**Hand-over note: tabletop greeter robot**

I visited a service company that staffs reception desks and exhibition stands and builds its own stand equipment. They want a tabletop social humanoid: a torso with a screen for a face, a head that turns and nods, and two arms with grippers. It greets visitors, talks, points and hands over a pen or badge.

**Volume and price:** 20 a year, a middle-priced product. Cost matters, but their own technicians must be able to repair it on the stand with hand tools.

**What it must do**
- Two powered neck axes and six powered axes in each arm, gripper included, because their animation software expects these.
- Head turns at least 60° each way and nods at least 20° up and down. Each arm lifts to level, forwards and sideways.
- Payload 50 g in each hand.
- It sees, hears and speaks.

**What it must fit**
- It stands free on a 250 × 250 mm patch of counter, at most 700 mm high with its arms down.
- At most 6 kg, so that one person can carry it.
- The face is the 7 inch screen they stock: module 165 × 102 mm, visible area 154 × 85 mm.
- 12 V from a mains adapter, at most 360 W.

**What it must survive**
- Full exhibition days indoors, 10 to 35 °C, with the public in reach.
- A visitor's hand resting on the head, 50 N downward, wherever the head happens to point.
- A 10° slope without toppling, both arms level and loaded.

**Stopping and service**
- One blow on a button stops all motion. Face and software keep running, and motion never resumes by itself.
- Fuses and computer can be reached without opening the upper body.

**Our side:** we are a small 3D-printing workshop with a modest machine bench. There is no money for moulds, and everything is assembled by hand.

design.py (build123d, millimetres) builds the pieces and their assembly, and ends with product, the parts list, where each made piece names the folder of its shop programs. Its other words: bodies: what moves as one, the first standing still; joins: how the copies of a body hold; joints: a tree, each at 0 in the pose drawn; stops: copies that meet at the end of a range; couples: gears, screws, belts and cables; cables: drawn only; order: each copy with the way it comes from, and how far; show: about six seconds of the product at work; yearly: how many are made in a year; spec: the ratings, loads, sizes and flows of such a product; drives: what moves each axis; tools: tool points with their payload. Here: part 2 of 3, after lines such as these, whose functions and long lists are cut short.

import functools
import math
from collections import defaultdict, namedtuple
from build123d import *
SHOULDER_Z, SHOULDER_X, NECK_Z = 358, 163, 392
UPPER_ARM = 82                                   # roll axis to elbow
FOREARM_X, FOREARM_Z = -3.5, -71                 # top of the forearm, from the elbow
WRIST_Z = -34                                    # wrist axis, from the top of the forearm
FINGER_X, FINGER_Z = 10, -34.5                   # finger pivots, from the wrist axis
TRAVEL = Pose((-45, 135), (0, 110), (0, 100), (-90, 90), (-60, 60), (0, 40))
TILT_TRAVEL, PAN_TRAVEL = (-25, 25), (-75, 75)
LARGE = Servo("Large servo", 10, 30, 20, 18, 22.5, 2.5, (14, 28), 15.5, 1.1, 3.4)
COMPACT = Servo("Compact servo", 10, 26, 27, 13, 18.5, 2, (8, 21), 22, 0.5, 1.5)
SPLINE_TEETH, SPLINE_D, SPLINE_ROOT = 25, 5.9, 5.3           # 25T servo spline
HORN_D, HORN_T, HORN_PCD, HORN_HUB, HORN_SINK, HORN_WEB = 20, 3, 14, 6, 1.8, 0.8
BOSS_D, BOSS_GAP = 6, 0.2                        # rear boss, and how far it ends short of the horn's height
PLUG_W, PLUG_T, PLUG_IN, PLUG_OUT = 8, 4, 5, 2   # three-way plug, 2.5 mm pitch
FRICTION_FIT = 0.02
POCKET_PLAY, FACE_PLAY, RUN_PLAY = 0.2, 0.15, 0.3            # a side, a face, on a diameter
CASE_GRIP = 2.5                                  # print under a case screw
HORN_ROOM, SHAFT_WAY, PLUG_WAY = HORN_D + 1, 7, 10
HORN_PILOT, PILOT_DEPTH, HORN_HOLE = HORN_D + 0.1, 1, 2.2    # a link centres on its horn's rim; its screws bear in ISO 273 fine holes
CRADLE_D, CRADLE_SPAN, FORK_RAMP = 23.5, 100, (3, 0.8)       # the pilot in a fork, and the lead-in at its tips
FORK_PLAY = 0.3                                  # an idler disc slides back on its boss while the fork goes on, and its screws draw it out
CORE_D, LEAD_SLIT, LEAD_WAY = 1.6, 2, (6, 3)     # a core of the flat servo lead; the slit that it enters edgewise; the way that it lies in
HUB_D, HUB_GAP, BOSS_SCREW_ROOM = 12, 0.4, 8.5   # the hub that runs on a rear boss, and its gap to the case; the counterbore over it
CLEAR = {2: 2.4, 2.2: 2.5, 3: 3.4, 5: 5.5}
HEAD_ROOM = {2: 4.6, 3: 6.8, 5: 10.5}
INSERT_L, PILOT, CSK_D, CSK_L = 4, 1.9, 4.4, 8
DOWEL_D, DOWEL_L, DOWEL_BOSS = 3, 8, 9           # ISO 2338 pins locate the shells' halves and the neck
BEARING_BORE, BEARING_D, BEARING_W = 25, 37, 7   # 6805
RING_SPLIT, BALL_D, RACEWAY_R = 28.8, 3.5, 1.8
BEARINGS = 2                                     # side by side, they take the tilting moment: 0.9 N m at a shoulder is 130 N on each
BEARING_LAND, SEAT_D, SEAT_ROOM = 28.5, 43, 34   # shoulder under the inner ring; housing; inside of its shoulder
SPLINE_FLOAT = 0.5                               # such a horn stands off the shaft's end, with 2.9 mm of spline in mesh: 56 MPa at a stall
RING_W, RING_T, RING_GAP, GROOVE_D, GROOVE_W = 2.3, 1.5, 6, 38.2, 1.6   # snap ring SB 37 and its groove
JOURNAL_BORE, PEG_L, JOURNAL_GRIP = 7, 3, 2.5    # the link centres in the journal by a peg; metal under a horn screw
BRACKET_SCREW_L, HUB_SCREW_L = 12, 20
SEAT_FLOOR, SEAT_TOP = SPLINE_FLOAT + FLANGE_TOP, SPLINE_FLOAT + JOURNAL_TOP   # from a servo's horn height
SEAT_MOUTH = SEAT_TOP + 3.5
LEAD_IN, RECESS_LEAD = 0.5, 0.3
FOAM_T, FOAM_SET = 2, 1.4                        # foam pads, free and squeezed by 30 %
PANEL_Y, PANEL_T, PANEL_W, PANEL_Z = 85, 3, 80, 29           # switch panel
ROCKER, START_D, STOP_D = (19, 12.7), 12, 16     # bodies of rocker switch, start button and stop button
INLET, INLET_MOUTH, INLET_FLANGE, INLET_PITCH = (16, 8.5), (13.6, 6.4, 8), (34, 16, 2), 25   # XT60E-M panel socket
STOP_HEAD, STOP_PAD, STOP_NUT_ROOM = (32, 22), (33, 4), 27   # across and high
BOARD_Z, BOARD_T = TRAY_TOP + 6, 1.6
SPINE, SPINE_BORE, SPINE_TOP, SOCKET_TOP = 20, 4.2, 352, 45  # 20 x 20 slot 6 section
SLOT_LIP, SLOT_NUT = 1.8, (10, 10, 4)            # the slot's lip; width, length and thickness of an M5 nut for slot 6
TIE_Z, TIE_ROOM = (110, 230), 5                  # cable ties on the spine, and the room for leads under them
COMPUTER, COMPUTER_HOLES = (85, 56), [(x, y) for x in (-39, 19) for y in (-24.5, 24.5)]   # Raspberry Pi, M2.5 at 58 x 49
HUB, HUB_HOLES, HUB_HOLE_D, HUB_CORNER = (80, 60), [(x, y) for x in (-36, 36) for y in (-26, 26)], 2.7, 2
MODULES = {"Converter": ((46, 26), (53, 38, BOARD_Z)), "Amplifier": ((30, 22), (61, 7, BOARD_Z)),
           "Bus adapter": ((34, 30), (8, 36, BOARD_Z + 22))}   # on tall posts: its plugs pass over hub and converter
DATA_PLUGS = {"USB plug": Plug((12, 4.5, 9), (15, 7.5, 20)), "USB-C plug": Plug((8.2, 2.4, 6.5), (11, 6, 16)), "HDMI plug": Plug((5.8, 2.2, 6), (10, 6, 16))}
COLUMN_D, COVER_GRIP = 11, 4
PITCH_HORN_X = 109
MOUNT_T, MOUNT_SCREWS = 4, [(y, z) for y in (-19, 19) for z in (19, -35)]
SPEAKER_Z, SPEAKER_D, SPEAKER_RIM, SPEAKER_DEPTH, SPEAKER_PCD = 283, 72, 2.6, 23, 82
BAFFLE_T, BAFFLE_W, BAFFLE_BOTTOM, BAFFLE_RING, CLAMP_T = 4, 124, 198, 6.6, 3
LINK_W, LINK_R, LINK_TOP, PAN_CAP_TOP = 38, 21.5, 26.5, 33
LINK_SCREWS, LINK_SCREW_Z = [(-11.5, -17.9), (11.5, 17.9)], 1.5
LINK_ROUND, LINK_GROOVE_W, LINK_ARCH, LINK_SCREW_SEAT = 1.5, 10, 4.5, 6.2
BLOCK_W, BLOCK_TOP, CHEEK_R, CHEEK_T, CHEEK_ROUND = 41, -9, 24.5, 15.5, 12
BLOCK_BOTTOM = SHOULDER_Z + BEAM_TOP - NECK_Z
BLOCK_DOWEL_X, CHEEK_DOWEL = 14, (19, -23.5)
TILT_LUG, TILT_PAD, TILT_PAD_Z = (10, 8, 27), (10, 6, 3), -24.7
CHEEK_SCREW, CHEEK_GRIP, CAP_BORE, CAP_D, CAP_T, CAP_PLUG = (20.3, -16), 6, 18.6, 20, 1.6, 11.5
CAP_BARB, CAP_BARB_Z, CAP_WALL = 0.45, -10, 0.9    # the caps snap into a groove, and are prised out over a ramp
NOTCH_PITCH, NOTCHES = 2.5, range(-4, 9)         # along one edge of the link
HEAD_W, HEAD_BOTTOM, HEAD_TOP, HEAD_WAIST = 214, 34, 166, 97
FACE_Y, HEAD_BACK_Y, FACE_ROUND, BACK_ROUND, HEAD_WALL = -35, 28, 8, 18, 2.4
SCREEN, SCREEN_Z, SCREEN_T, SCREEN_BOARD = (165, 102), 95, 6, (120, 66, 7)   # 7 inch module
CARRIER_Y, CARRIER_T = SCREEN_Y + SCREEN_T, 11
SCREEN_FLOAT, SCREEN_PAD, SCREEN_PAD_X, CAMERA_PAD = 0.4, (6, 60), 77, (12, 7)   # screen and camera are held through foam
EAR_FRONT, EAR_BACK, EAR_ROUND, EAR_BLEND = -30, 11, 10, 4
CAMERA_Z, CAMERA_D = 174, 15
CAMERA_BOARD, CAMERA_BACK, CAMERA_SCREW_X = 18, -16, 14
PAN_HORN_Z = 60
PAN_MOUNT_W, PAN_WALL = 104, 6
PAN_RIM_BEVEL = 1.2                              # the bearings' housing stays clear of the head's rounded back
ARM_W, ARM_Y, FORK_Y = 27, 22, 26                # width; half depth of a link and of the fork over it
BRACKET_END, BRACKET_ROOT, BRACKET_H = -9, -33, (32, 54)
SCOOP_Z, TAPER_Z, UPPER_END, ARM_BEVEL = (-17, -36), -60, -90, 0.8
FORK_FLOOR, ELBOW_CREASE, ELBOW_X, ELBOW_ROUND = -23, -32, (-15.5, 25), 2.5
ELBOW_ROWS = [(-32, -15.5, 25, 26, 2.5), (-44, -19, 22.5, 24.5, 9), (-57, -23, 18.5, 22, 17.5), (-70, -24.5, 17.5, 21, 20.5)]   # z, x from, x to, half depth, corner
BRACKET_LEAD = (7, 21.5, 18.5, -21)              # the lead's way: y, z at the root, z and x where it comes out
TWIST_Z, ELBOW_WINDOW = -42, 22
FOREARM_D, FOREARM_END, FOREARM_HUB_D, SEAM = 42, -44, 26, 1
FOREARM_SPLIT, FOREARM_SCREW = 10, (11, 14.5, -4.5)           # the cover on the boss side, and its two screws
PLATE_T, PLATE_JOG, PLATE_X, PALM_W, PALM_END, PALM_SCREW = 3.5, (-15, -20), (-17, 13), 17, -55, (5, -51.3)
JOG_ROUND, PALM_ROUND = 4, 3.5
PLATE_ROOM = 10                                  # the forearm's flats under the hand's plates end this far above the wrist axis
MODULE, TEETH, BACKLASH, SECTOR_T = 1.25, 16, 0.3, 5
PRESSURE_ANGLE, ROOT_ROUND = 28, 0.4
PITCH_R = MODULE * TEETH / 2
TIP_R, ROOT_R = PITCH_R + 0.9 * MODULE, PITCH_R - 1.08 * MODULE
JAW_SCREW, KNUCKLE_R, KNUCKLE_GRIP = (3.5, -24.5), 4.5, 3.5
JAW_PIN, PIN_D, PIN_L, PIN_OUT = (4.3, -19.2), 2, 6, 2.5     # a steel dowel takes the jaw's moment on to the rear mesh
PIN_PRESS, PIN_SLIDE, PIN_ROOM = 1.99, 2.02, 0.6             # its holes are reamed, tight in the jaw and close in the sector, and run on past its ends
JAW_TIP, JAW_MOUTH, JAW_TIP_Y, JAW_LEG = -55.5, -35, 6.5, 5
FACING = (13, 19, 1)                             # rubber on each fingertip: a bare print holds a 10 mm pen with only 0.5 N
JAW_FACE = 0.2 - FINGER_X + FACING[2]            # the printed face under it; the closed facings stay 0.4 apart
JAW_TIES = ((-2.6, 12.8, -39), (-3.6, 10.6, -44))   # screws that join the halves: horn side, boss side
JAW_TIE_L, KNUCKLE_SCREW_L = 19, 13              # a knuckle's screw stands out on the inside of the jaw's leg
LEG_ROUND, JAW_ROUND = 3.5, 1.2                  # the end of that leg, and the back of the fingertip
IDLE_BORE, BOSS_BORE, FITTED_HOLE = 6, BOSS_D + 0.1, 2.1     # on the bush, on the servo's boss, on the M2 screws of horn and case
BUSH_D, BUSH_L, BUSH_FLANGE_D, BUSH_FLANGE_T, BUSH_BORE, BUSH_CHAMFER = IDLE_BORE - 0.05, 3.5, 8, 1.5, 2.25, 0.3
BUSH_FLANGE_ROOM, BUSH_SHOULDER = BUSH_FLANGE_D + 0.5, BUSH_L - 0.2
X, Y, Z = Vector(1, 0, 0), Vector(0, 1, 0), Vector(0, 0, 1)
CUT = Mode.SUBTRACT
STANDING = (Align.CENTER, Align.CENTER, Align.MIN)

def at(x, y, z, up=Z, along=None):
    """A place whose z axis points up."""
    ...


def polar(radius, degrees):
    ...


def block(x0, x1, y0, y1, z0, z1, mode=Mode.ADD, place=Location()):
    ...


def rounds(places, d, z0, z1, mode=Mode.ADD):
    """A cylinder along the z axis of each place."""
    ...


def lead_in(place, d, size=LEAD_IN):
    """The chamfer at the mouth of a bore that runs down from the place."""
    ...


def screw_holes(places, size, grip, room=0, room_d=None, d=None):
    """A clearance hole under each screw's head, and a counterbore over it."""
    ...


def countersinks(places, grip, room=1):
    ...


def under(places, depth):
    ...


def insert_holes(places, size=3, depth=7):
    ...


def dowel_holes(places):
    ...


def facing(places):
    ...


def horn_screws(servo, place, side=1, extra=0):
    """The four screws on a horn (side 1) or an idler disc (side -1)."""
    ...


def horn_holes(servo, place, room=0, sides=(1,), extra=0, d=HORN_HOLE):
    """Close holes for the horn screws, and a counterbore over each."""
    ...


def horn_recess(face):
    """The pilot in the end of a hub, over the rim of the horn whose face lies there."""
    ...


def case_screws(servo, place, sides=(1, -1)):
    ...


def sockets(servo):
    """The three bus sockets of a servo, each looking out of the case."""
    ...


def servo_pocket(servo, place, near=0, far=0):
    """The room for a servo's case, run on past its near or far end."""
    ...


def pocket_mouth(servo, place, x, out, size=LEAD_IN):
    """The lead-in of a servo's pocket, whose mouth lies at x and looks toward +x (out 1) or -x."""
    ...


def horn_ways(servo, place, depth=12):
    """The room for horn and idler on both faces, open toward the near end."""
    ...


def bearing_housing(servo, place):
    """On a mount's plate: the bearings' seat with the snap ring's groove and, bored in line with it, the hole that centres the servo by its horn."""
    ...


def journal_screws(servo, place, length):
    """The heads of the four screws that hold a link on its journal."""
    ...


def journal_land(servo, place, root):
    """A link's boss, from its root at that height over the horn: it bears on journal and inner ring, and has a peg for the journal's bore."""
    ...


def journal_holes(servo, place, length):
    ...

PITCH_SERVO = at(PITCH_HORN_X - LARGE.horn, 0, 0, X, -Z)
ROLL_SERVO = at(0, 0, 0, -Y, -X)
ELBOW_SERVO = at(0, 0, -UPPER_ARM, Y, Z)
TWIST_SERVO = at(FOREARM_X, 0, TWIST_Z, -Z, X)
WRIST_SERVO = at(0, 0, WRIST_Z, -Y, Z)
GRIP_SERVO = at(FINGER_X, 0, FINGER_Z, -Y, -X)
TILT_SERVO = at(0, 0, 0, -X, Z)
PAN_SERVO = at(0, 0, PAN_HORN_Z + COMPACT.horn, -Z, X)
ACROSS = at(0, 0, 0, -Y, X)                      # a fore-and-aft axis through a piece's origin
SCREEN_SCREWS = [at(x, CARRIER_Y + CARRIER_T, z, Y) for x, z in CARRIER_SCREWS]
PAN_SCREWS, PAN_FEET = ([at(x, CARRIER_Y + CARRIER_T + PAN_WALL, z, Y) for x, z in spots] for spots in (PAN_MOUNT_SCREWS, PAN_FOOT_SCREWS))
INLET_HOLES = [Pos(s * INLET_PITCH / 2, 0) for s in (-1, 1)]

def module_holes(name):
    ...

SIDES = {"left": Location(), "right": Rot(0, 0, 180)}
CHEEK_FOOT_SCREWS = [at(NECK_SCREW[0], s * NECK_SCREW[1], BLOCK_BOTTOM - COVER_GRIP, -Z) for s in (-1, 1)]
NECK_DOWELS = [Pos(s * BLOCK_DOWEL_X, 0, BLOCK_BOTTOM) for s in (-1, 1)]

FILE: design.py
# ---- Neck

CHEEK_SCREWS = [at(BLOCK_W / 2 + CHEEK_GRIP, s * CHEEK_SCREW[0], CHEEK_SCREW[1], X) for s in (-1, 1)]
PAN_HUB_SCREWS = [at(x, y, LINK_SCREW_Z, -Z) for x, y in LINK_SCREWS]
CHEEK_DOWELS = [at(BLOCK_W / 2, s * CHEEK_DOWEL[0], CHEEK_DOWEL[1], X) for s in (-1, 1)]
TILT_AXIS = at(0, 0, 0, X, Y)
TILT_PADS = [Rot(-end, 0, 0) * at(0, s * (TILT_LUG[1] / 2 + TILT_PAD[2]), TILT_PAD_Z, Y * -s, X * s) for end, s in zip(TILT_TRAVEL, (1, -1))]


def boss_hub(servo, place, outer, bore=BOSS_D + RUN_PLAY):
    """A hub that runs on the servo's rear boss, under the head of the boss screw."""
    rounds([place], HUB_D, -servo.face - HUB_GAP, -outer)
    rounds([place], bore, 0, -outer, CUT)
    rounds([place], BOSS_SCREW_ROOM, -servo.horn + BOSS_GAP + RUN_PLAY, -outer - 20, CUT)
    lead_in(place * Pos(0, 0, -servo.face - HUB_GAP), bore)


def make_neck_block():
    with BuildPart() as neck:
        block(-BLOCK_W / 2, BLOCK_W / 2, -CHEEK_R, CHEEK_R, BLOCK_BOTTOM, BLOCK_TOP)
        chamfer(neck.edges().filter_by(Axis.X).group_by(Axis.Z)[-1], 1)
        rounds([TILT_AXIS], 2 * LINK_R + 1.2, -BLOCK_W, BLOCK_W, CUT)
        with BuildSketch(Plane.YZ):              # the lug's window, which ends in the pads' seats
            corners = [(pad * Pos(0, v, 0)).position for pad, ends in zip(TILT_PADS, ((-14, 8), (8, -14))) for v in ends]
            Polygon(*[(p.Y, p.Z) for p in corners], align=None)
        extrude(amount=TILT_LUG[0] / 2 + 1, both=True, mode=CUT)
        dowel_holes(facing(NECK_DOWELS) + [side * p for side in SIDES.values() for p in CHEEK_DOWELS])
        insert_holes(under([side * p for side in SIDES.values() for p in CHEEK_SCREWS], CHEEK_GRIP))
    return neck.part


def barb(height):
    """The bead on a cap's plug, or its groove: it leads in both ways."""
    foot, reach = CAP_BORE / 2 - CAP_WALL, CAP_BORE / 2 + height
    with BuildPart() as bead:
        with BuildSketch(Plane.XZ):
            Polygon((foot, CAP_BARB_Z + 1.5), (foot, CAP_BARB_Z - 1.5), (reach - 0.7, CAP_BARB_Z - 1.5), (reach, CAP_BARB_Z - 0.3), (reach, CAP_BARB_Z + 0.3), (reach - 0.7, CAP_BARB_Z + 1.5), align=None)
        revolve(axis=Axis.Z)
    return bead.part


def cheek(horn):
    inner, outer = BLOCK_W / 2, BLOCK_W / 2 + CHEEK_T
    servo = Rot(0, 0, 180 * horn) * TILT_SERVO
    with BuildPart() as side:
        with BuildSketch(Plane.YZ.offset(inner)):
            Circle(CHEEK_R)
            Rectangle(2 * CHEEK_R, -BLOCK_BOTTOM, align=(Align.CENTER, Align.MAX))
        extrude(amount=CHEEK_T)
        fillet([e for e in side.faces().sort_by(Axis.X)[-1].edges() if e.center().Z > BLOCK_BOTTOM + 1], CHEEK_ROUND)
        rounds([TILT_AXIS], CAP_BORE, inner + 2, outer, CUT)
        lead_in(at(outer, 0, 0, X), CAP_BORE, 0.4)
        if horn:
            rounds([TILT_AXIS], HORN_D, COMPACT.horn, inner)
            horn_holes(COMPACT, servo, extra=inner - COMPACT.horn)
        else:
            boss_hub(COMPACT, servo, inner)
        add(barb(CAP_BARB + RUN_PLAY / 2).moved(at(outer, 0, 0, X)), mode=CUT)
        screw_holes(CHEEK_SCREWS, 3, CHEEK_GRIP, CHEEK_T)
        dowel_holes(facing(CHEEK_DOWELS))
        insert_holes(under(CHEEK_FOOT_SCREWS, COVER_GRIP))
        for s in (-1, 1):                        # the screws' recesses open to front and back
            block(inner + CHEEK_GRIP, outer, s * CHEEK_SCREW[0], s * 30, CHEEK_SCREW[1] - HEAD_ROOM[3] / 2, CHEEK_SCREW[1] + HEAD_ROOM[3] / 2, CUT)
    return side.part


def make_horn_cheek():
    return cheek(True)


def make_boss_cheek():
    return cheek(False)


def make_cheek_cap():
    with BuildPart() as cap:
        Cylinder(CAP_D / 2, CAP_T, align=STANDING)
        chamfer(cap.edges().sort_by(Axis.Z)[-1], 0.5)
        rounds([Location()], CAP_BORE - RUN_PLAY, -CAP_PLUG, 0)
        add(barb(CAP_BARB))
        rounds([Location()], CAP_BORE - RUN_PLAY - 2 * CAP_WALL, -CAP_PLUG, 0, CUT)
        for turn in range(0, 180, 30):           # slits make twelve springy fingers
            block(-CAP_D, CAP_D, -0.75, 0.75, -CAP_PLUG, 0, CUT, Rot(0, 0, turn))
    return cap.part


def make_neck_link():
    half = LINK_W / 2
    with BuildPart() as link:
        with BuildSketch(Plane.YZ):
            Circle(LINK_R)
            Rectangle(2 * LINK_R, LINK_TOP, align=(Align.CENTER, Align.MIN))
        extrude(amount=half, both=True)
        fillet([e for e in link.faces().sort_by(Axis.X)[-1].edges() if e.center().Z < LINK_TOP - 1], LINK_ROUND)
        with Locations((0, 0, -TILT_LUG[2])):
            Box(*TILT_LUG, align=STANDING)
        servo_pocket(COMPACT, TILT_SERVO, far=5)
        pocket_mouth(COMPACT, TILT_SERVO, LINK_TOP, 1)
        rounds([TILT_SERVO], HORN_ROOM, 0, half, CUT)
        rounds([TILT_SERVO], HUB_D + 1, -half, 0, CUT)
        block(0, LINK_TOP, -SHAFT_WAY / 2, SHAFT_WAY / 2, 0, COMPACT.horn - 2, CUT, TILT_SERVO)
        block(0, LINK_TOP, -PLUG_WAY / 2, PLUG_WAY / 2, -half, 0, CUT, TILT_SERVO)
        block(COMPACT.face + CASE_GRIP, half, 0, LINK_R, 10, 21.5, CUT)   # way for the leads, level with the case screws' seats
        screw_holes(case_screws(COMPACT, TILT_SERVO), 2, CASE_GRIP, 6)
        screw_holes(PAN_HUB_SCREWS, 3, LINK_TOP - LINK_SCREW_Z, 3, LINK_SCREW_SEAT)
        for x, y in LINK_SCREWS:                 # the screws lie in arched grooves that open to front and back
            with BuildSketch(Plane.XZ.offset(math.copysign(abs(y) - 3, -y))):
                with Locations((x, LINK_SCREW_Z)):
                    RectangleRounded(LINK_GROOVE_W, 40, LINK_ARCH, align=(Align.CENTER, Align.MAX))
            extrude(amount=math.copysign(10, -y), mode=CUT)
        for k in NOTCHES:
            place = Pos(0, 0, k * NOTCH_PITCH) if k > 0 else Rot(-math.degrees(k * NOTCH_PITCH / LINK_R), 0, 0)
            block(-half, -half + 1.2, -LINK_R - 1, -LINK_R + 0.8, -0.6, 0.6, CUT, place)
    return link.part


def make_pan_hub():
    with BuildPart() as hub:
        with BuildSketch(Plane.XY.offset(LINK_TOP)):
            RectangleRounded(LINK_W, 2 * LINK_R, 5)   # round corners, which the head's leads sweep past
        extrude(amount=PAN_CAP_TOP - LINK_TOP)
        journal_land(COMPACT, PAN_SERVO, PAN_HORN_Z - PAN_CAP_TOP)
        journal_holes(COMPACT, PAN_SERVO, HUB_SCREW_L)
        insert_holes(under(PAN_HUB_SCREWS, LINK_TOP - LINK_SCREW_Z))
    return hub.part


# ---- Inside the head

SCREEN_PADS = [at(s * SCREEN_PAD_X, CARRIER_Y + FOAM_SET, SCREEN_Z + 5, -Y, X) for s in (-1, 1)]


def make_screen_carrier():
    with BuildPart() as carrier:
        with BuildSketch(Plane.XZ.offset(-CARRIER_Y)):
            with Locations((0, SCREEN_Z)):
                RectangleRounded(SCREEN[0] - 1, SCREEN[1] - 1, 6)
                with Locations((0, 5)):
                    RectangleRounded(192, 44, 4)
                    RectangleRounded(SCREEN_BOARD[0] + 24, SCREEN_BOARD[1] + 4, 4, mode=CUT)
        extrude(amount=-CARRIER_T)
        block(-SCREEN[0] / 2 - 0.5, SCREEN[0] / 2 + 0.5, CARRIER_Y, CARRIER_Y + SCREEN_FLOAT, 0, HEAD_TOP, CUT)
        w, h = (size / 2 + POCKET_PLAY for size in SCREEN_PAD)
        for place in SCREEN_PADS:
            block(-w, w, -h, h, 0, FOAM_SET, CUT, place)
        screw_holes(SCREEN_SCREWS, 3, CARRIER_T)
        block(-16, 16, -SEAT_D / 2 - 0.5, 0, 0, SCREEN_Z, CUT)   # clear of the pan bearings' housing
        insert_holes(under(PAN_SCREWS, PAN_WALL))
    return carrier.part


def make_pan_mount():
    top, rim, back = PAN_SERVO.position.Z - COMPACT.face, PAN_HORN_Z - SEAT_MOUTH, CARRIER_Y + CARRIER_T
    with BuildPart() as mount:
        with BuildSketch(Plane.XY.offset(top)):
            half = [(PAN_MOUNT_W / 2, back), (PAN_MOUNT_W / 2, back + 8), (26, -2), (26, 15), (10, SEAT_D / 2)]
            Polygon(*half, *[(-x, y) for x, y in half[::-1]], align=None)
        extrude(amount=-MOUNT_T)
        block(-29, 29, back, back + 2 * PAN_WALL, rim, top)   # webs tie the housing to the walls
        for s in (-1, 1):                        # the walls reach down to the shell's floor
            block(s * 25, s * PAN_MOUNT_W / 2, back, back + PAN_WALL, HEAD_BOTTOM + HEAD_WALL + 0.35, top)
        bearing_housing(COMPACT, PAN_SERVO)
        chamfer(mount.edges().filter_by_position(Axis.Z, rim - 0.1, rim + 0.1).sort_by(Axis.Y)[-1], PAN_RIM_BEVEL)
        screw_holes(PAN_SCREWS + PAN_FEET, 3, PAN_WALL)
    return mount.part


def make_camera_clamp():
    with BuildPart() as clamp:
        with BuildSketch():
            SlotCenterToCenter(2 * CAMERA_SCREW_X, 7)
            with GridLocations(2 * CAMERA_SCREW_X, 1, 2, 1):
                Circle(CLEAR[2.2] / 2, mode=CUT)
        extrude(amount=CLAMP_T)
        for s in (-1, 1):                        # two cheeks keep the camera's board square
            x = CAMERA_BOARD / 2 + FACE_PLAY
            block(s * x, s * (x + 1.6), -3.5, 3.5, -FOAM_SET - BOARD_T, 0)
    return clamp.part


# ---- Arm

BRACKET_HORN = Pos(-SHOULDER_X, 0, 0) * PITCH_SERVO


def cradle():
    """The arc in a fork's cheek that horn or idler disc stops against."""
    with BuildSketch(Plane.XZ) as arc:
        Circle(CRADLE_D / 2)
        Circle(HORN_PILOT / 2, mode=CUT)
        Polygon((0, 0), *[polar(CRADLE_D, 270 + s * CRADLE_SPAN / 2) for s in (-1, 0, 1)], align=None, mode=Mode.INTERSECT)
    return arc.sketch


def fork_seats():
    """In both cheeks of a fork: the ramp at the tip, the cradle and the screw holes."""
    (length, rise), tip = FORK_RAMP, ARM_W / 2
    loft([Face.make_rect(2 * ARM_W, 2 * (LARGE.horn + more), Plane.XY.offset(z)) for z, more in ((tip - length, 0), (tip + length, 2 * rise))], mode=CUT)
    for s in (-1, 1):
        extrude(cradle().moved(Pos(0, s * LARGE.horn, 0)), PILOT_DEPTH, Y * -s)
    horn_holes(LARGE, ACROSS, 3, (1, -1))


def cradle_ways(place):
    """The room for a fork's cradles on both faces of the link under it."""
    r, low = CRADLE_D / 2 + RUN_PLAY, LARGE.horn - PILOT_DEPTH - RUN_PLAY
    for s in (-1, 1):
        rounds([place], 2 * r, s * low, s * FORK_Y, CUT)
        block(-30, 0, -ARM_W, ARM_W, s * low, s * FORK_Y, CUT, place)


def make_shoulder_bracket():
    (y, high, low, out), (width, height) = BRACKET_LEAD, LEAD_WAY
    with BuildPart() as bracket:
        for x, tall, corner in ((BRACKET_END, BRACKET_H[0], 7), (BRACKET_ROOT, BRACKET_H[1], 20)):
            with BuildSketch(Plane.YZ.offset(x)):
                RectangleRounded(2 * ARM_Y, tall, corner)
        loft()
        journal_land(LARGE, BRACKET_HORN, SHOULDER_X + BRACKET_ROOT - PITCH_HORN_X)
        servo_pocket(LARGE, ROLL_SERVO)
        pocket_mouth(LARGE, ROLL_SERVO, -BRACKET_END, -1)
        horn_ways(LARGE, ROLL_SERVO)
        cradle_ways(ROLL_SERVO)
        screw_holes(case_screws(LARGE, ROLL_SERVO), 2, CASE_GRIP, 4)
        journal_holes(LARGE, BRACKET_HORN, BRACKET_SCREW_L)
        with BuildSketch(Plane.XZ.offset(-y)):   # the lead's way, above and below for either arm
            Polygon((BRACKET_ROOT, high - height / 2), (out, low - height / 2), (out, low + height / 2), (BRACKET_ROOT, high + height / 2), align=None)
            mirror(about=Plane.XZ)
        extrude(amount=width / 2, both=True, mode=CUT)
        for s in (-1, 1):                        # the lead is laid in through a slit, with its plugs on; a notch leads on to the socket
            block(BRACKET_ROOT, out, y + width / 2 - LEAD_SLIT, y + width / 2, s * (low + 1), s * 30, CUT)
            block(out, 0, y - width / 2, y + width / 2 + LEAD_SLIT, s * 14, s * 30, CUT)
            block(BRACKET_END - 2, 0, y - width / 2, y + width, s * 9, s * 20, CUT)
    return bracket.part


def make_upper_arm():
    with BuildPart() as arm:
        with BuildSketch(Plane.XZ):
            Circle(ARM_W / 2)
            Rectangle(ARM_W, -UPPER_END, align=(Align.CENTER, Align.MAX))
        extrude(amount=FORK_Y, both=True)
        with BuildSketch(Plane.YZ):              # it tapers from the fork to the elbow
            half = [(ARM_Y, UPPER_END), (ARM_Y, TAPER_Z), (FORK_Y, SCOOP_Z[0]), (FORK_Y, ARM_W)]
            Polygon(*half, *[(-y, z) for y, z in half[::-1]], align=None)
            fillet([v for v in vertices() if UPPER_END < v.Y < 0], 60)
        extrude(amount=ARM_W, both=True, mode=Mode.INTERSECT)
        fillet([e for e in arm.edges() if abs(e.center().Y) > ARM_Y - 1 and e.center().Z > UPPER_END + 1 and (abs(e.center().X) > 1 or e.center().Z > 1)], 1.5)
        with BuildSketch(Plane.YZ):              # the fork and its scoop
            with Locations((0, SCOOP_Z[0])):
                Ellipse(LARGE.horn, SCOOP_Z[0] - SCOOP_Z[1])
                Rectangle(2 * LARGE.horn, 40, align=(Align.CENTER, Align.MIN))
        extrude(amount=ARM_W, both=True, mode=CUT)
        chamfer(arm.edges(Select.NEW), ARM_BEVEL)
        chamfer(arm.faces().sort_by(Axis.Z)[0].edges(), ARM_BEVEL)
        servo_pocket(LARGE, ELBOW_SERVO)
        pocket_mouth(LARGE, ELBOW_SERVO, UPPER_END + UPPER_ARM, -1)
        horn_ways(LARGE, ELBOW_SERVO)
        cradle_ways(ELBOW_SERVO)
        block(-ARM_W, ARM_W, -12.4, -7.6, 0.5 - UPPER_ARM, 11.5 - UPPER_ARM, CUT)   # slots at the sockets
        screw_holes(case_screws(LARGE, ELBOW_SERVO), 2, CASE_GRIP, 4)
        fork_seats()
    return arm.part


def make_elbow_housing():
    inner, outer = ELBOW_X
    with BuildPart() as housing:
        with BuildSketch(Plane.XZ):              # the cranked cheeks
            with BuildLine():
                crown = CenterArc((0, 0), ARM_W / 2, 45, 140)
                Spline(crown @ 0, (outer, ELBOW_CREASE), tangents=(-(crown % 0), (0, -1)))
                Spline(crown @ 1, (inner + 2.5, -18), (inner, ELBOW_CREASE), tangents=(crown % 1, (-0.3, -1)))
                Line((inner, ELBOW_CREASE), (outer, ELBOW_CREASE))
            make_face()
        extrude(amount=FORK_Y, both=True)
        fillet([e for e in housing.edges() if abs(e.center().Y) > FORK_Y - 1 and e.center().Z > ELBOW_CREASE + 1], ELBOW_ROUND)
        for z, x0, x1, y, corner in ELBOW_ROWS:  # from the crease it flows into the round forearm
            with BuildSketch(Plane.XY.offset(z)):
                with Locations(((x0 + x1) / 2, 0)):
                    RectangleRounded(x1 - x0, 2 * y, corner)
        loft()
        block(-30, 30, -LARGE.horn, LARGE.horn, FORK_FLOOR, 20, CUT)
        servo_pocket(COMPACT, TWIST_SERVO, far=20)
        pocket_mouth(COMPACT, TWIST_SERVO, outer - FOREARM_X, 1, 1)
        block(-30, 0, -ELBOW_WINDOW / 2, ELBOW_WINDOW / 2, -COMPACT.face + 1, COMPACT.face - 1, CUT, TWIST_SERVO)
        for s in (-1, 1):                        # small pockets beside the window
            block(-30, inner + 0.5, s * 15.5, s * 19, ELBOW_CREASE - 5, ELBOW_CREASE - 1, CUT)
        block(-4, 40, -PLUG_WAY / 2, PLUG_WAY / 2, -20, 0, CUT, TWIST_SERVO)
        block(0, 40, -SHAFT_WAY / 2, SHAFT_WAY / 2, 0, COMPACT.horn - 2, CUT, TWIST_SERVO)
        rounds([TWIST_SERVO], FOREARM_HUB_D + 2 * RUN_PLAY, 0, 40, CUT)
        lead_in(at(FOREARM_X, 0, FOREARM_Z + SEAM, -Z), FOREARM_HUB_D + 2 * RUN_PLAY)
        screw_holes(case_screws(COMPACT, TWIST_SERVO, [-1]), 2, CASE_GRIP, 6)
        fork_seats()
        rounds([ACROSS], BOSS_D, -FORK_Y, FORK_Y, CUT)
    return housing.part


FOREARM_HORN = Pos(-FOREARM_X, 0, -FOREARM_Z) * TWIST_SERVO
FOREARM_SCREWS = [at(s * FOREARM_SCREW[0], *FOREARM_SCREW[1:], Y) for s in (-1, 1)]


@functools.cache
def forearm_body():
    """The forearm and its cover as one."""
    horn = FOREARM_HORN.position.Z - COMPACT.horn + PILOT_DEPTH
    with BuildPart() as forearm:
        rounds([Location()], FOREARM_D, FOREARM_END, 0)
        chamfer(forearm.edges().sort_by(Axis.Z)[-1], LEAD_IN)
        rounds([Location()], FOREARM_HUB_D, 0, horn)
        chamfer(forearm.edges().filter_by(GeomType.CIRCLE).group_by(Axis.Z)[-1], LEAD_IN)
        servo_pocket(COMPACT, WRIST_SERVO)
        pocket_mouth(COMPACT, WRIST_SERVO, FOREARM_END - WRIST_Z, -1)
        horn_ways(COMPACT, WRIST_SERVO)
        for s in (-1, 1):                        # room for the hand's plates and its servo as the wrist bends
            rounds([WRIST_SERVO], HORN_ROOM + 3, s * (COMPACT.horn - 1), s * FOREARM_D, CUT)
            block(-20, PLATE_ROOM, -20, 20, s * (COMPACT.horn - 1), s * FOREARM_D, CUT, WRIST_SERVO)
            block(-40, FINGER_Z + COMPACT.width / 2 + 1, -30, 30, -30, 30, CUT, WRIST_SERVO * Rot(0, 0, s * TRAVEL.wrist[1]))
        block(0, 17, -PLUG_WAY / 2, PLUG_WAY / 2, -FOREARM_D, 0, CUT, WRIST_SERVO)
        rounds([at(0, 0, -5, Y)], 4.5, FOREARM_D / 2 - 5, FOREARM_D, CUT)   # blind hole beside the case screws
        screw_holes(case_screws(COMPACT, WRIST_SERVO), 2, CASE_GRIP, 8)
        fillet([e for e in forearm.edges(Select.NEW).filter_by(GeomType.BSPLINE) if e.center().Z > WRIST_Z + sum(COMPACT.rows) / 2], 0.3)
        horn_recess(FOREARM_HORN * Pos(0, 0, COMPACT.horn))
        horn_holes(COMPACT, FOREARM_HORN, 20)
    return forearm.part


def make_forearm():
    with BuildPart() as forearm:
        add(forearm_body())
        block(-FOREARM_D, FOREARM_D, FOREARM_SPLIT, FOREARM_D, FOREARM_END, 0, CUT)
        rounds(FOREARM_SCREWS, PILOT, -11, 0, CUT)
    return forearm.part


def make_forearm_cover():
    with BuildPart() as cover:
        add(forearm_body())
        block(-FOREARM_D, FOREARM_D, FOREARM_SPLIT, FOREARM_D, FOREARM_END, 0, Mode.INTERSECT)
        screw_holes(FOREARM_SCREWS, 2.2, FOREARM_SCREW[1] - FOREARM_SPLIT, 8, HEAD_ROOM[2])
    return cover.part


# ---- Hand; side -1 is the horn's, side 1 the rear boss's

def palm_screws(side):
    return [at(s * PALM_SCREW[0], side * (COMPACT.face + PLATE_T), PALM_SCREW[1], Y * side) for s in (-1, 1)]


def grip_case_screws(side):
    return case_screws(COMPACT, GRIP_SERVO, [-side])


def bush_place(side):
    return at(-FINGER_X, side * (COMPACT.horn - RUN_PLAY), FINGER_Z, Y * side)

def hand_plate(side):
    low, high, (jog, foot), (x0, x1) = COMPACT.face, COMPACT.horn, PLATE_JOG, PLATE_X
    end = FINGER_Z - COMPACT.width / 2
    with BuildPart() as plate:
        with BuildSketch(Plane.XZ):
            Circle(HORN_ROOM / 2)
            Polygon((-10, 3.2), (x0, foot + 2), (x0, end + 4), (x0 + 4, end - 0.6), (-PALM_W / 2, end - 0.6), (-PALM_W / 2, PALM_END), (PALM_W / 2, PALM_END),
                    (PALM_W / 2, end + 2), (x1, foot - 3), (x1, foot + 6), (10.3, 2), align=None)
            fillet([v for v in vertices() if PALM_END < v.Y < -1], 2)
            fillet(vertices().group_by(Axis.Y)[0], PALM_ROUND)
        extrude(amount=30, both=True)
        with BuildSketch(Plane.YZ):              # it steps in from the wrist to the gripper's servo
            profile = [(high, 12), (high, jog), (low, foot), (low, PALM_END), (low + PLATE_T, PALM_END), (low + PLATE_T, foot - 1.5), (high + PLATE_T, jog - 1.5), (high + PLATE_T, 12)]
            Polygon(*[(side * y, z) for y, z in profile[::-side]], align=None)
            fillet([v for v in vertices() if foot - 2 < v.Y < 0], JOG_ROUND)
        extrude(amount=30, both=True, mode=Mode.INTERSECT)
        rounds([bush_place(side)], BUSH_FLANGE_D + 2, low - high + 1, 0)
        rounds([bush_place(side)], PILOT, -high, 0, CUT)
        if side < 0:
            rounds([GRIP_SERVO], HORN_ROOM, 0, high, CUT)
            horn_holes(COMPACT, ACROSS, 3)
            rounds([ACROSS], BOSS_D, 0, 30, CUT)
        else:
            rounds([GRIP_SERVO], HUB_D + 1, -high, 0, CUT)
            block(0, 20, -HUB_D / 2 - 0.5, HUB_D / 2 + 0.5, 0, high, CUT, at(FINGER_X, 0, FINGER_Z, Y, X))
            boss_hub(COMPACT, ACROSS, high + PLATE_T)
            block(-1.5, 2.5, 0, 30, foot, jog + 1, CUT)          # window in the step
        screw_holes(grip_case_screws(side), 2, CASE_GRIP, 2, d=FITTED_HOLE)
        countersinks(palm_screws(side), PLATE_T)
    return plate.part


def make_horn_plate():
    return hand_plate(-1)


def make_boss_plate():
    return hand_plate(1)


def make_palm():
    with BuildPart() as palm:
        block(-PALM_W / 2, PALM_W / 2, -COMPACT.face, COMPACT.face, PALM_END, FINGER_Z - COMPACT.width / 2 - POCKET_PLAY)
        fillet(palm.edges().filter_by(Axis.Y).group_by(Axis.Z)[0], PALM_ROUND)
        rounds(under(palm_screws(-1) + palm_screws(1), PLATE_T), PILOT, -6.5, 0, CUT)
    return palm.part


def tooth(turn):
    """One involute tooth that points at this angle from +x."""
    base = PITCH_R * math.cos(math.radians(PRESSURE_ANGLE))
    involute = lambda r: math.tan(a := math.acos(base / r)) - a
    half = lambda r: math.degrees((math.pi * MODULE - BACKLASH) / (4 * PITCH_R) + involute(PITCH_R) - involute(r))
    low = ROOT_R + 0.7 * ROOT_ROUND
    radii, spread = [low + (TIP_R - low) * k / 4 for k in range(5)], half(low) + math.degrees(ROOT_ROUND / ROOT_R)
    with BuildSketch() as face:
        with BuildLine():
            flanks = [Spline([polar(r, turn + s * half(r)) for r in radii]) for s in (-1, 1)]
            roots = [TangentArc(flank @ 0, polar(ROOT_R - 0.02, turn + s * spread), tangent=-(flank % 0)) for s, flank in zip((-1, 1), flanks)]
            Line(flanks[0] @ 1, flanks[1] @ 1)
            Line(roots[0] @ 1, roots[1] @ 1)
        make_face()
    return face.sketch


def finger_place(finger, side, x, y, z):
    """On a finger (1 driven, -1 idle), x outward from its pivot, looking out to that side."""
    return at(finger * x, side * y, z, Y * side)


def jaw_screw(finger, side):
    return finger_place(finger, side, JAW_SCREW[0], COMPACT.horn + KNUCKLE_GRIP, JAW_SCREW[1])


def jaw_pin(finger, side):
    return finger_place(finger, side, JAW_PIN[0], COMPACT.horn + PIN_OUT - PIN_L, JAW_PIN[1])


def jaw_tie(finger, side):
    return finger_place(finger, side, *JAW_TIES[side > 0])


def finger_facing(finger):
    return at(finger * JAW_FACE, 0, JAW_TIP + 0.2 + FACING[1] / 2, X * -finger, Y)


def sector(finger, side):
    """A finger's toothed side plate, about its pivot."""
    step = 360 / TEETH
    turns = [180 - step * (k + (finger < 0) / 2) for k in range(-1, 5 - (finger < 0))]
    x, z = JAW_SCREW
    with BuildSketch() as outline:
        with BuildLine():
            back = CenterArc((0, 0), TIP_R, turns[-1] - step * 0.75, -turns[-1] + step * 0.75 - 5)
            knuckle = CenterArc(JAW_SCREW, KNUCKLE_R, -10, -170)
            Line(back @ 1, knuckle @ 0)
            throat = Spline(knuckle @ 1, (x - KNUCKLE_R - 0.3, -14), polar(ROOT_R, 232), tangents=((0, 1), (-1, 0.7)))
            rim = CenterArc((0, 0), ROOT_R, 232, turns[-1] - step * 0.6 - 232)
            Line(rim @ 1, back @ 0)
        make_face()
        for turn in turns:
            add(tooth(turn))
    with BuildPart() as plate:
        face = outline.sketch if finger > 0 else outline.sketch.mirror(Plane.YZ)
        extrude(Plane.XZ.offset(-side * COMPACT.horn) * face, SECTOR_T, Y * side)
        rounds([jaw_pin(finger, side)], PIN_SLIDE, 0, PIN_L + PIN_ROOM, CUT)
        countersinks([jaw_screw(finger, side)], KNUCKLE_GRIP, SECTOR_T)
        pivot = finger_place(finger, side, 0, COMPACT.horn - RUN_PLAY, 0)
        if finger < 0:
            rounds([pivot], IDLE_BORE, 0, SECTOR_T + 1, CUT)
            rounds([pivot], BUSH_FLANGE_ROOM, BUSH_SHOULDER, SECTOR_T + 1, CUT)
        elif side < 0:
            horn_holes(COMPACT, ACROSS, extra=SECTOR_T - COMPACT.grip, d=FITTED_HOLE)
            rounds([pivot], BOSS_D, 0, SECTOR_T + 1, CUT)
        else:
            boss_hub(COMPACT, ACROSS, COMPACT.horn + SECTOR_T, BOSS_BORE)
    return plate.part


def make_horn_sector():
    return sector(1, -1)


def make_boss_sector():
    return sector(1, 1)


def make_idle_sector_a():
    return sector(-1, -1)


def make_idle_sector_b():
    return sector(-1, 1)


def jaw_half(finger, side):
    """Half a fingertip: a leg that rises to the sector, and half the gripping face."""
    grip, (x, z), outer = JAW_FACE, JAW_SCREW, COMPACT.horn
    top = JAW_PIN[1] + 3
    with BuildPart() as jaw:
        with BuildSketch(Plane.XZ):
            with BuildLine():
                Polyline((x - 3.4, top), (x + KNUCKLE_R + 0.5, top), (x + KNUCKLE_R, z))
                Spline((x + KNUCKLE_R, z), (1.5, -44), (grip + 2, JAW_TIP), tangents=((-0.12, -1), (-1, -0.55)))
                Polyline((grip + 2, JAW_TIP), (grip, JAW_TIP), (grip, JAW_MOUTH))
                Spline((grip, JAW_MOUTH), (-3, JAW_MOUTH + 2.5), (x - KNUCKLE_R, z), tangents=((1, 0), (0.1, 1)))
                Line((x - KNUCKLE_R, z), (x - 3.4, top))
            make_face()
            fillet(vertices().group_by(Axis.Y)[-1], LEG_ROUND)
            if finger < 0:
                mirror(about=Plane.YZ, mode=Mode.REPLACE)
        extrude(amount=outer, both=True)
        with BuildSketch(Plane.YZ):
            profile = [(0, JAW_TIP - 1), (JAW_TIP_Y, JAW_TIP - 1), (outer, z - KNUCKLE_R), (outer, top), (outer - JAW_LEG, top), (outer - JAW_LEG, z - 2), (0, JAW_MOUTH - 1)]
            Polygon(*[(side * y, h) for y, h in profile[::side]], align=None)
        extrude(amount=30, both=True, mode=Mode.INTERSECT)
        slope = max(jaw.faces().filter_by(GeomType.PLANE), key=lambda f: f.normal_at().dot(Y * side - Z))
        fillet(slope.edges().sort_by(SortBy.LENGTH)[-1], JAW_ROUND)
        rounds([jaw_pin(finger, side)], PIN_PRESS, -PIN_ROOM, PIN_L, CUT)
        rounds(under([jaw_screw(finger, side)], KNUCKLE_GRIP), PILOT, -8, 0, CUT)
        countersinks([jaw_tie(finger, side)], JAW_TIES[side > 0][1], 4)
        rounds([jaw_tie(finger, -side)], PILOT, -JAW_TIE_L - 0.8, 0, CUT)
    return jaw.part


def make_driven_jaw_a():
    return jaw_half(1, -1)


def make_driven_jaw_b():
    return jaw_half(1, 1)


def make_idle_jaw_a():
    return jaw_half(-1, -1)


def make_idle_jaw_b():
    return jaw_half(-1, 1)


def make_finger_bush():
    with BuildPart() as bush:
        Cylinder(BUSH_D / 2, BUSH_L, align=STANDING)
        rounds([Location()], BUSH_FLANGE_D, BUSH_L, BUSH_L + BUSH_FLANGE_T)
        chamfer(bush.edges().filter_by(GeomType.CIRCLE).sort_by(Axis.Z)[0], BUSH_CHAMFER)
        rounds([Location()], BUSH_BORE, 0, BUSH_L + BUSH_FLANGE_T, CUT)
    return bush.part


def make_power_hub():
    with BuildPart() as board:
        with BuildSketch():
            RectangleRounded(*HUB, HUB_CORNER)
            with Locations(*HUB_HOLES):
                Circle(HUB_HOLE_D / 2, mode=CUT)
        extrude(amount=BOARD_T)
    return board.part


# ---- Bought parts

def spline(play=0.0):
    with BuildSketch() as section:
        Polygon(*[polar((SPLINE_ROOT if k % 2 else SPLINE_D) / 2 + play, 180 * k / SPLINE_TEETH) for k in range(2 * SPLINE_TEETH)], align=None)
    return section.sketch


def servo_case(servo):
    recess = servo.horn - HORN_HUB - RUN_PLAY
    with BuildPart() as case:
        block(-servo.near, servo.far, -servo.width / 2, servo.width / 2, -servo.face, servo.face)
        fillet(case.edges().filter_by(Axis.Z), 1)
        rounds([Location()], BOSS_D, -servo.horn + BOSS_GAP, 0)
        rounds([Location()], 10, recess, servo.face, CUT)
        rounds([Location()], 5.05, recess - 6, recess, CUT)
        rounds(under(case_screws(servo, Location()), CASE_GRIP), 2, -5, 0, CUT)
        if servo is COMPACT:
            rounds([at(0, 0, -servo.horn + BOSS_GAP, -Z)], 3, -6.5, 0, CUT)
        for socket in sockets(servo):
            block(FRICTION_FIT - PLUG_W / 2, PLUG_W / 2 - FRICTION_FIT, -PLUG_T / 2, PLUG_T / 2, -PLUG_IN, 0, CUT, socket)
    return case.part


def servo_threads(servo):
    holes = [(2, 0.4, p, 5) for p in under(case_screws(servo, Location()), CASE_GRIP)]
    return tapped(holes + [(3, 0.5, at(0, 0, -servo.horn + BOSS_GAP, -Z), 6.5)] * (servo is COMPACT))


def tapped(holes):
    return [{"male": False, "d": d, "pitch": pitch, "from": list(p.position), "to": list((p * Pos(0, 0, -depth)).position)} for d, pitch, p, depth in holes]


def make_servo_shaft():
    """The output of either servo; z = 0 is the face of its horn."""
    with BuildPart() as shaft:
        extrude(Plane.XY.offset(-HORN_HUB) * spline(), HORN_HUB - HORN_SINK - HORN_WEB)
        rounds([Location()], 5, -HORN_HUB - RUN_PLAY - 6, -HORN_HUB)
        rounds([Location()], 3, -HORN_SINK - 7.5, 0, CUT)
    return shaft.part


HORN_HOLES = [Pos(*polar(HORN_PCD / 2, a)) for a in range(0, 360, 90)]
IDLER_T = LARGE.horn - LARGE.face - FORK_PLAY


def make_horn():
    with BuildPart() as horn:
        rounds([Location()], HORN_D, -HORN_T, 0)
        chamfer(horn.edges().sort_by(Axis.Z)[-1], 0.3)
        rounds([Location()], 9, -HORN_HUB, 0)
        rounds([Location()], 6.2, -HORN_SINK, 0, CUT)
        rounds([Location()], 3.2, -HORN_HUB, 0, CUT)
        extrude(Plane.XY.offset(-HORN_HUB) * spline(0.01), HORN_HUB - HORN_SINK - HORN_WEB, mode=CUT)
        rounds(HORN_HOLES, 2, -HORN_T, 0, CUT)
    return horn.part


def make_idler_disc():
    with BuildPart() as disc:
        rounds([Location()], HORN_D, -IDLER_T, 0)
        chamfer(disc.edges().sort_by(Axis.Z)[-1], 0.3)
        rounds([Location()], BOSS_D + 0.1, -IDLER_T, 0, CUT)
        rounds(HORN_HOLES, 2, -IDLER_T, 0, CUT)
    return disc.part


def make_plug():
    with BuildPart() as plug:
        block(-PLUG_W / 2, PLUG_W / 2, -PLUG_T / 2, PLUG_T / 2, -PLUG_IN, PLUG_OUT)
    return plug.part


def cross_recess(size, top):
    for turn in (0, 90):
        block(-0.5 * size, 0.5 * size, -0.11 * size, 0.11 * size, top - 0.4 * size, top, CUT, Rot(0, 0, turn))


def make_pan_screw(d, length, head, height):
    with BuildPart() as screw:
        Cylinder(head / 2, height, align=STANDING)
        fillet(screw.edges().sort_by(Axis.Z)[-1], height / 2)
        rounds([Location()], d, -length, 0)
        cross_recess(d, height)
    return screw.part


def make_button_screw(d, length, head, height, key, flange=0):
    with BuildPart() as screw:
        Cylinder(head / 2, height, align=STANDING)
        fillet(screw.edges().sort_by(Axis.Z)[-1], 0.7 * height)
        rounds([Location()], d, -length, 0)
        if flange:
            rounds([Location()], flange, 0, 0.6)
        with BuildSketch(Plane.XY.offset(height)):
            RegularPolygon(key / 2, 6, major_radius=False)
        extrude(amount=-0.6 * height, mode=CUT)
    return screw.part


def make_countersunk_screw(length):
    with BuildPart() as screw:
        with BuildSketch(Plane.XZ):
            Polygon((0, 0), (0, -length), (0.6, -length), (1.1, 1 - length), (1.1, 1.1 - CSK_D / 2), (CSK_D / 2, 0), align=None)
        revolve(axis=Axis.Z)
        cross_recess(2.2, 0)
    return screw.part


def make_ring(outside, bore, z0, z1):
    with BuildPart() as ring:
        rounds([Location()], outside, z0, z1)
        if bore:
            rounds([Location()], bore, z0, z1, CUT)
    return ring.part


def make_bearing_ring(outer):
    """The inner ring with its raceway, or the outer ring, with which the balls and shields are drawn as one"""
    with BuildPart() as ring:
        add(make_ring(BEARING_D, RING_SPLIT + 0.1, 0, BEARING_W) if outer else make_ring(RING_SPLIT, BEARING_BORE, 0, BEARING_W))
        with Locations((0, 0, BEARING_W / 2)):
            Torus((BEARING_D + BEARING_BORE) / 4, BALL_D / 2 if outer else RACEWAY_R, mode=Mode.ADD if outer else CUT)
    return ring.part


def make_snap_ring():
    """As it lies in its groove."""
    with BuildPart() as ring:
        add(make_ring(GROOVE_D, GROOVE_D - 2 * RING_W, 0, RING_T))
        block(0, GROOVE_D, -RING_GAP / 2, RING_GAP / 2, 0, RING_T, CUT)
    return ring.part


def make_nut(d, flats, height):
    with BuildPart() as nut:
        with BuildSketch():
            RegularPolygon(flats / 2, 6, major_radius=False)
            Circle(d / 2, mode=CUT)
        extrude(amount=height)
    return nut.part


def make_rocker_switch():
    with BuildPart() as switch:
        block(-ROCKER[0] / 2, ROCKER[0] / 2, -ROCKER[1] / 2, ROCKER[1] / 2, -11, 0)
        block(-10.5, 10.5, -7.5, 7.5, 0, 2)
        with BuildSketch(Plane.XZ):
            Polygon((-8.3, 2), (8.3, 2), (8.3, 5.1), (-8.3, 3.1), align=None)
        extrude(amount=5, both=True)
        with BuildSketch(Plane.XZ):              # two spring arms snap out behind the panel
            x, catch = ROCKER[0] / 2, -PANEL_T - 0.05
            Polygon((x - 0.8, -11), (x, -11), (x + 0.7, catch - 0.5), (x + 0.7, catch), (x - 0.8, catch), align=None)
            mirror(about=Plane.YZ)
        extrude(amount=3, both=True)
        for s in (-1, 1):
            block(s * (x - 1.6), s * (x - 0.8), -ROCKER[1], ROCKER[1], -10, catch + 0.5, CUT)
            block(s * (x - 1.6), s * x, -ROCKER[1], ROCKER[1], catch, catch + 0.5, CUT)
            block(s * 3.1, s * 3.9, -2.4, 2.4, -17.1, -11)
    return switch.part


def make_stop_button():
    with BuildPart() as button:
        rounds([Location()], STOP_HEAD[0], 12, STOP_HEAD[1])
        fillet(button.edges().sort_by(Axis.Z)[-1], 4)
        rounds([Location()], 19, 0, 5)
        rounds([Location()], 12, 5, 12)
        rounds([Location()], STOP_D, -12, 0)
        rounds([Location()], 14, -22, -12)
    return button.part


def make_start_button():
    with BuildPart() as button:
        rounds([Location()], 9, 0, 6)
        fillet(button.edges().sort_by(Axis.Z)[-1], 1)
        rounds([Location()], START_D + 2, 0, 2)
        rounds([Location()], START_D, -10, 0)
        rounds([Location()], 9, -17, -10)
    return button.part


def keyed(width, height):
    """The XT60 outline, with two corners cut off at its minus end."""
    with BuildSketch() as outline:
        Rectangle(width, height)
        chamfer(outline.vertices().group_by(Axis.X)[0], height / 3)
    return outline.sketch


def make_power_socket():
    (w, h, t), (mouth_w, mouth_h, depth) = INLET_FLANGE, INLET_MOUTH
    with BuildPart() as socket:
        with BuildSketch():
            RectangleRounded(w, h, 4)
        extrude(amount=t)
        extrude(keyed(*INLET), -14)
        extrude(Plane.XY.offset(t) * keyed(mouth_w, mouth_h), -depth, mode=CUT)
        rounds(INLET_HOLES, HUB_HOLE_D, 0, t, CUT)
    return socket.part


def make_power_plug():
    mouth_w, mouth_h, depth = INLET_MOUTH
    with BuildPart() as plug:
        extrude(keyed(*INLET), 18)
        extrude(keyed(mouth_w, mouth_h + 2 * FRICTION_FIT), -depth)
        rounds([Location()], 8, 18, 26)
    return plug.part


def make_slot_nut():
    """z = 0 bears under the slot's lips."""
    w, length, t = SLOT_NUT
    half = [(w / 2 - 1.4, 1 - t), (w / 2, 2.4 - t), (w / 2, 0), (2.9, 0), (2.9, 1)]
    with BuildPart() as nut:
        with BuildSketch(Plane.XZ):
            Polygon(*half, *[(-x, z) for x, z in half[::-1]], align=None)
        extrude(amount=length / 2, both=True)
        rounds([Location()], 5, -t, t, CUT)
    return nut.part


def make_data_plug(name):
    (w, t, length), (body_w, body_t, body_l) = DATA_PLUGS[name]
    with BuildPart() as plug:
        with BuildSketch():
            RectangleRounded(body_w, body_t, 1.5)
        extrude(amount=body_l)
        block(-w / 2, w / 2, -t / 2, t / 2, -length, 0)
    return plug.part


PORTS = {"USB plug": [at(45, y, BOARD_T + z, X, Y) for y in (-1, -19) for z in (4, 12)],
         "USB-C plug": [at(-31.3, -29, BOARD_T + 1.6, -Y, X)], "HDMI plug": [at(x, -29, BOARD_T + 1.6, -Y, X) for x in (-16.5, -3)]}


def make_computer():
    with BuildPart() as board:
        with BuildSketch():
            RectangleRounded(*COMPUTER, 3)
            with Locations(*COMPUTER_HOLES):
                Circle(2.7 / 2, mode=CUT)
        extrude(amount=BOARD_T)
        for y, width, length, height in ((-19, 13.2, 17, 16), (-1, 13.2, 17, 16), (17.75, 16, 21, 13.5)):   # USB, USB, network
            block(45 - length, 45, y - width / 2, y + width / 2, BOARD_T, BOARD_T + height)
        for x, width in ((-31.3, 9), (-16.5, 7), (-3, 7)):       # USB-C, two micro HDMI
            block(x - width / 2, x + width / 2, -29, -21.5, BOARD_T, BOARD_T + 3.2)
        block(-35.4, 15.4, 22, 27, BOARD_T, BOARD_T + 8.5)
        for k in range(5):                                       # heat sink
            block(-20 + 3 * k, -18.5 + 3 * k, -3, 11, BOARD_T, BOARD_T + 9)
        for name, ports in PORTS.items():
            w, t, length = DATA_PLUGS[name].nose
            for port in ports:
                block(FRICTION_FIT - w / 2, w / 2 - FRICTION_FIT, -t / 2, t / 2, -length, 0, CUT, port)
    return board.part


def module_socket(name, end):
    return at(end * MODULES[name][0][0] / 2, 0, BOARD_T + 4, X * end, Y)


def make_module(name):
    (length, width), _ = MODULES[name]
    with BuildPart() as board:
        with BuildSketch():
            RectangleRounded(length, width, 1)
            with Locations(*module_holes(name)):
                Circle(CLEAR[2.2] / 2, mode=CUT)
        extrude(amount=BOARD_T)
        block(-6, 6, -6, 6, BOARD_T, BOARD_T + 5)
        for s in (-1, 1):                        # a socket at each end
            block(s * (length / 2 - 7), s * length / 2, -5, 5, BOARD_T, BOARD_T + 8)
        if name == "Bus adapter":
            for end, (w, t, depth) in ((-1, (PLUG_W, PLUG_T, PLUG_IN)), (1, DATA_PLUGS["USB-C plug"].nose)):
                block(FRICTION_FIT - w / 2, w / 2 - FRICTION_FIT, -t / 2, t / 2, -depth, 0, CUT, module_socket(name, end))
    return board.part


def make_speaker():
    with BuildPart() as speaker:
        with BuildSketch(Plane.XZ):
            r = SPEAKER_D / 2
            Polygon((0, -SPEAKER_DEPTH), (17, -SPEAKER_DEPTH), (17, -11), (r - 5, -2), (r - 5, 0), (r, 0), (r, SPEAKER_RIM), (r - 4, SPEAKER_RIM), (10, -7), (6, -4.5), (0, -3.5), align=None)
        revolve(axis=Axis.Z)
    return speaker.part


def make_screen():
    with BuildPart() as screen:
        with BuildSketch():
            RectangleRounded(*SCREEN, 2)
        extrude(amount=-SCREEN_T)
        w, h, t = SCREEN_BOARD
        block(-w / 2, w / 2, 5 - h / 2, 5 + h / 2, -SCREEN_T - t, -SCREEN_T)
    return screen.part


def make_camera():
    """z = 0 bears on the inside of the ear."""
    back = EAR_FRONT + HEAD_WALL - CAMERA_BACK + FOAM_SET
    with BuildPart() as camera:
        rounds([Location()], CAMERA_D, 0, HEAD_WALL + 1)
        with Locations(Pos(0, 0, HEAD_WALL - 1)):
            Cone(2.5, 5, 2, align=STANDING, mode=CUT)
        rounds([Location()], CAMERA_D + 2, back, 0)
        block(-CAMERA_BOARD / 2, CAMERA_BOARD / 2, -CAMERA_BOARD / 2, CAMERA_BOARD / 2, back, back + BOARD_T)
    return camera.part


def make_pad(width, length, thickness=FOAM_T):
    with BuildPart() as pad:
        Box(width, length, thickness, align=STANDING)
    return pad.part


def make_cable_tie():
    """As it lies round the spine and the leads on three of its sides."""
    h, out = SPINE / 2, SPINE / 2 + TIE_ROOM
    half = [(h, -h), (out, -h + 3), (out, h - 3), (h, out)]
    with BuildPart() as tie:
        with BuildSketch():
            inside = Polygon(*half, *[(-x, y) for x, y in half[::-1]], align=None)
            offset(amount=1)
            add(inside, mode=CUT)
        extrude(amount=1.25, both=True)
        block(-2.2, 2.2, -h - 4.5, -h, -2.2, 2.2)
    return tie.part


def make_microphone():
    with BuildPart() as microphone:
        block(-10, 10, -7, 7, 0, BOARD_T)
        block(-10, -4, -4, 4, BOARD_T, BOARD_T + 3)
        rounds([Location()], 1, 0, BOARD_T, CUT)
    return microphone.part


# ---- Where every copy goes, on which body, and in what order

places, bodies = defaultdict(list), defaultdict(list, torso=[])
joins, joints, stops, drives, couples, tools, cables = [], [], [], [], [], [], []


def fit(piece, body, place):
    places[piece].append(place)
    bodies[body].append(copy := f"{piece}-{len(places[piece])}")
    return copy


def way(place, direction=Z):
    return list((place * Pos(*direction)).position - place.position)


def put(copies, place=None, direction=Z, travel=60):
    """A step of the order: the copies come in from that direction of the place."""
    step = {"put": [copies] if isinstance(copies, str) else copies}
    return [step if place is None else {**step, "from": way(place, direction), "travel": travel}]


def group(name, steps, place, direction=Z, travel=80):
    return [{"group": name, "steps": steps}] + put("@" + name, place, direction, travel)


def fasten(piece, body, frame, spots, host=None, travel=30, join="press"):
    """Screws, inserts or plugs, one step for each direction; those with a host are joined to it."""
    steps = {}
    for spot in spots:
        copy, place = fit(piece, body, frame * spot), frame * spot
        steps.setdefault(tuple(round(v, 3) + 0 for v in way(place)), put([], place, Z, travel)[0])["put"].append(copy)
        if host:
            joins.append([copy, host, join])
    return list(steps.values())


def dowels(body, frame, spots):
    return fasten("Dowel", body, frame, under(spots, DOWEL_L / 2), travel=10)


def hinge(name, on, moves, place, axis, travel, drawn):
    joints.append({"name": name, "type": "hinge", "on": on, "moves": moves, "at": list(place.position), "axis": way(place, axis), "range": [v - drawn for v in travel]})


class Drive:
    """A servo between two bodies: its case on one, its shaft, horn and idler on the other."""

    def __init__(self, joint, servo, case_body, case, horn_body, output, speed, case_moves=False):
        self.servo, self.case_body, self.case, self.horn_body, self.output = servo, case_body, case, horn_body, output
        self.joint, self.face = joint, output * Pos(0, 0, servo.horn)
        self.unit = [fit(servo.name, case_body, case), fit(servo.name + " shaft", horn_body, self.face)]
        drives.append({"joint": joint, "by": self.unit[::-1 if case_moves else 1], "rated": servo.rated, "peak": servo.peak, "speed": speed, "brake": False})

    def case_screws(self, *sides):
        return fasten("Screw M2x6", self.case_body, self.case, case_screws(self.servo, Location(), sides))

    def horn(self):
        return put(fit("Horn", self.horn_body, self.face), self.face, Z, 25) + fasten("Horn screw", self.horn_body, self.face, [Pos(0, 0, -HORN_SINK)])

    def idler(self):
        place = self.output * at(0, 0, -self.servo.horn, -Z, X)
        return put(fit("Idler disc", self.horn_body, place), place, Z, 20)

    def horn_screws(self, *sides, travel=30):
        return fasten("Screw M2x6", self.horn_body, self.output, [p for s in sides for p in horn_screws(self.servo, Location(), s)], travel=travel)

    def boss_screw(self):
        return fasten("Boss screw", self.case_body, self.case, [at(0, 0, BOSS_GAP - self.servo.horn, -Z)])

    def into(self, mount):
        """The servo goes into its mount horn first, and is screwed down as the horn centres it. The journal follows with its bearings pressed on,
        the snap ring shuts them in, and the horn screws draw the horn along its spline up to the journal."""
        face = self.face * Pos(0, 0, SPLINE_FLOAT)
        aside = put(self.unit) + put(fit("Horn", self.horn_body, face), face, Z, 25)
        steps = put(mount) + group(f"{self.joint} servo", aside, self.case, -Z, 40) + self.case_screws(1)
        aside = put(journal := fit("Journal", self.horn_body, face))
        for k in range(BEARINGS):
            place = self.case * Pos(0, 0, self.servo.horn + SEAT_FLOOR + k * BEARING_W)
            rings = [fit("Bearing outer ring", self.case_body, place), fit("Bearing inner ring", self.horn_body, place)]
            joins.append([rings[1], journal, "press"])
            aside += put(rings, place, Z, 25)
        steps += group(f"{self.joint} journal set", aside, self.case, Z, 40)
        steps += fasten("Snap ring", self.case_body, self.case, [Pos(0, 0, self.servo.horn + SEAT_TOP)], mount, 15, "snap")
        return steps + fasten("Screw M2x6", self.horn_body, face, under(HORN_HOLES, -JOURNAL_GRIP))

    def link_screws(self, length):
        return fasten(f"Screw M3x{length}", self.horn_body, self.output, journal_screws(self.servo, Location(), length), travel=45)

    def plug(self, number):
        self.inlet = sockets(self.servo)[number]
        return fasten("Servo plug", self.case_body, self.case, [self.inlet], self.unit[0], 10)

    def socket(self, end=0):
        """Where a lead meets the plug, in its middle or to one side (end -1 or 1): body, place."""
        aside = (end * PLUG_W / 4, 0) if self.servo is LARGE else (0, end * PLUG_T / 4)
        return self.case_body, self.case * self.inlet * Pos(*aside, PLUG_OUT)


HERE = Location()
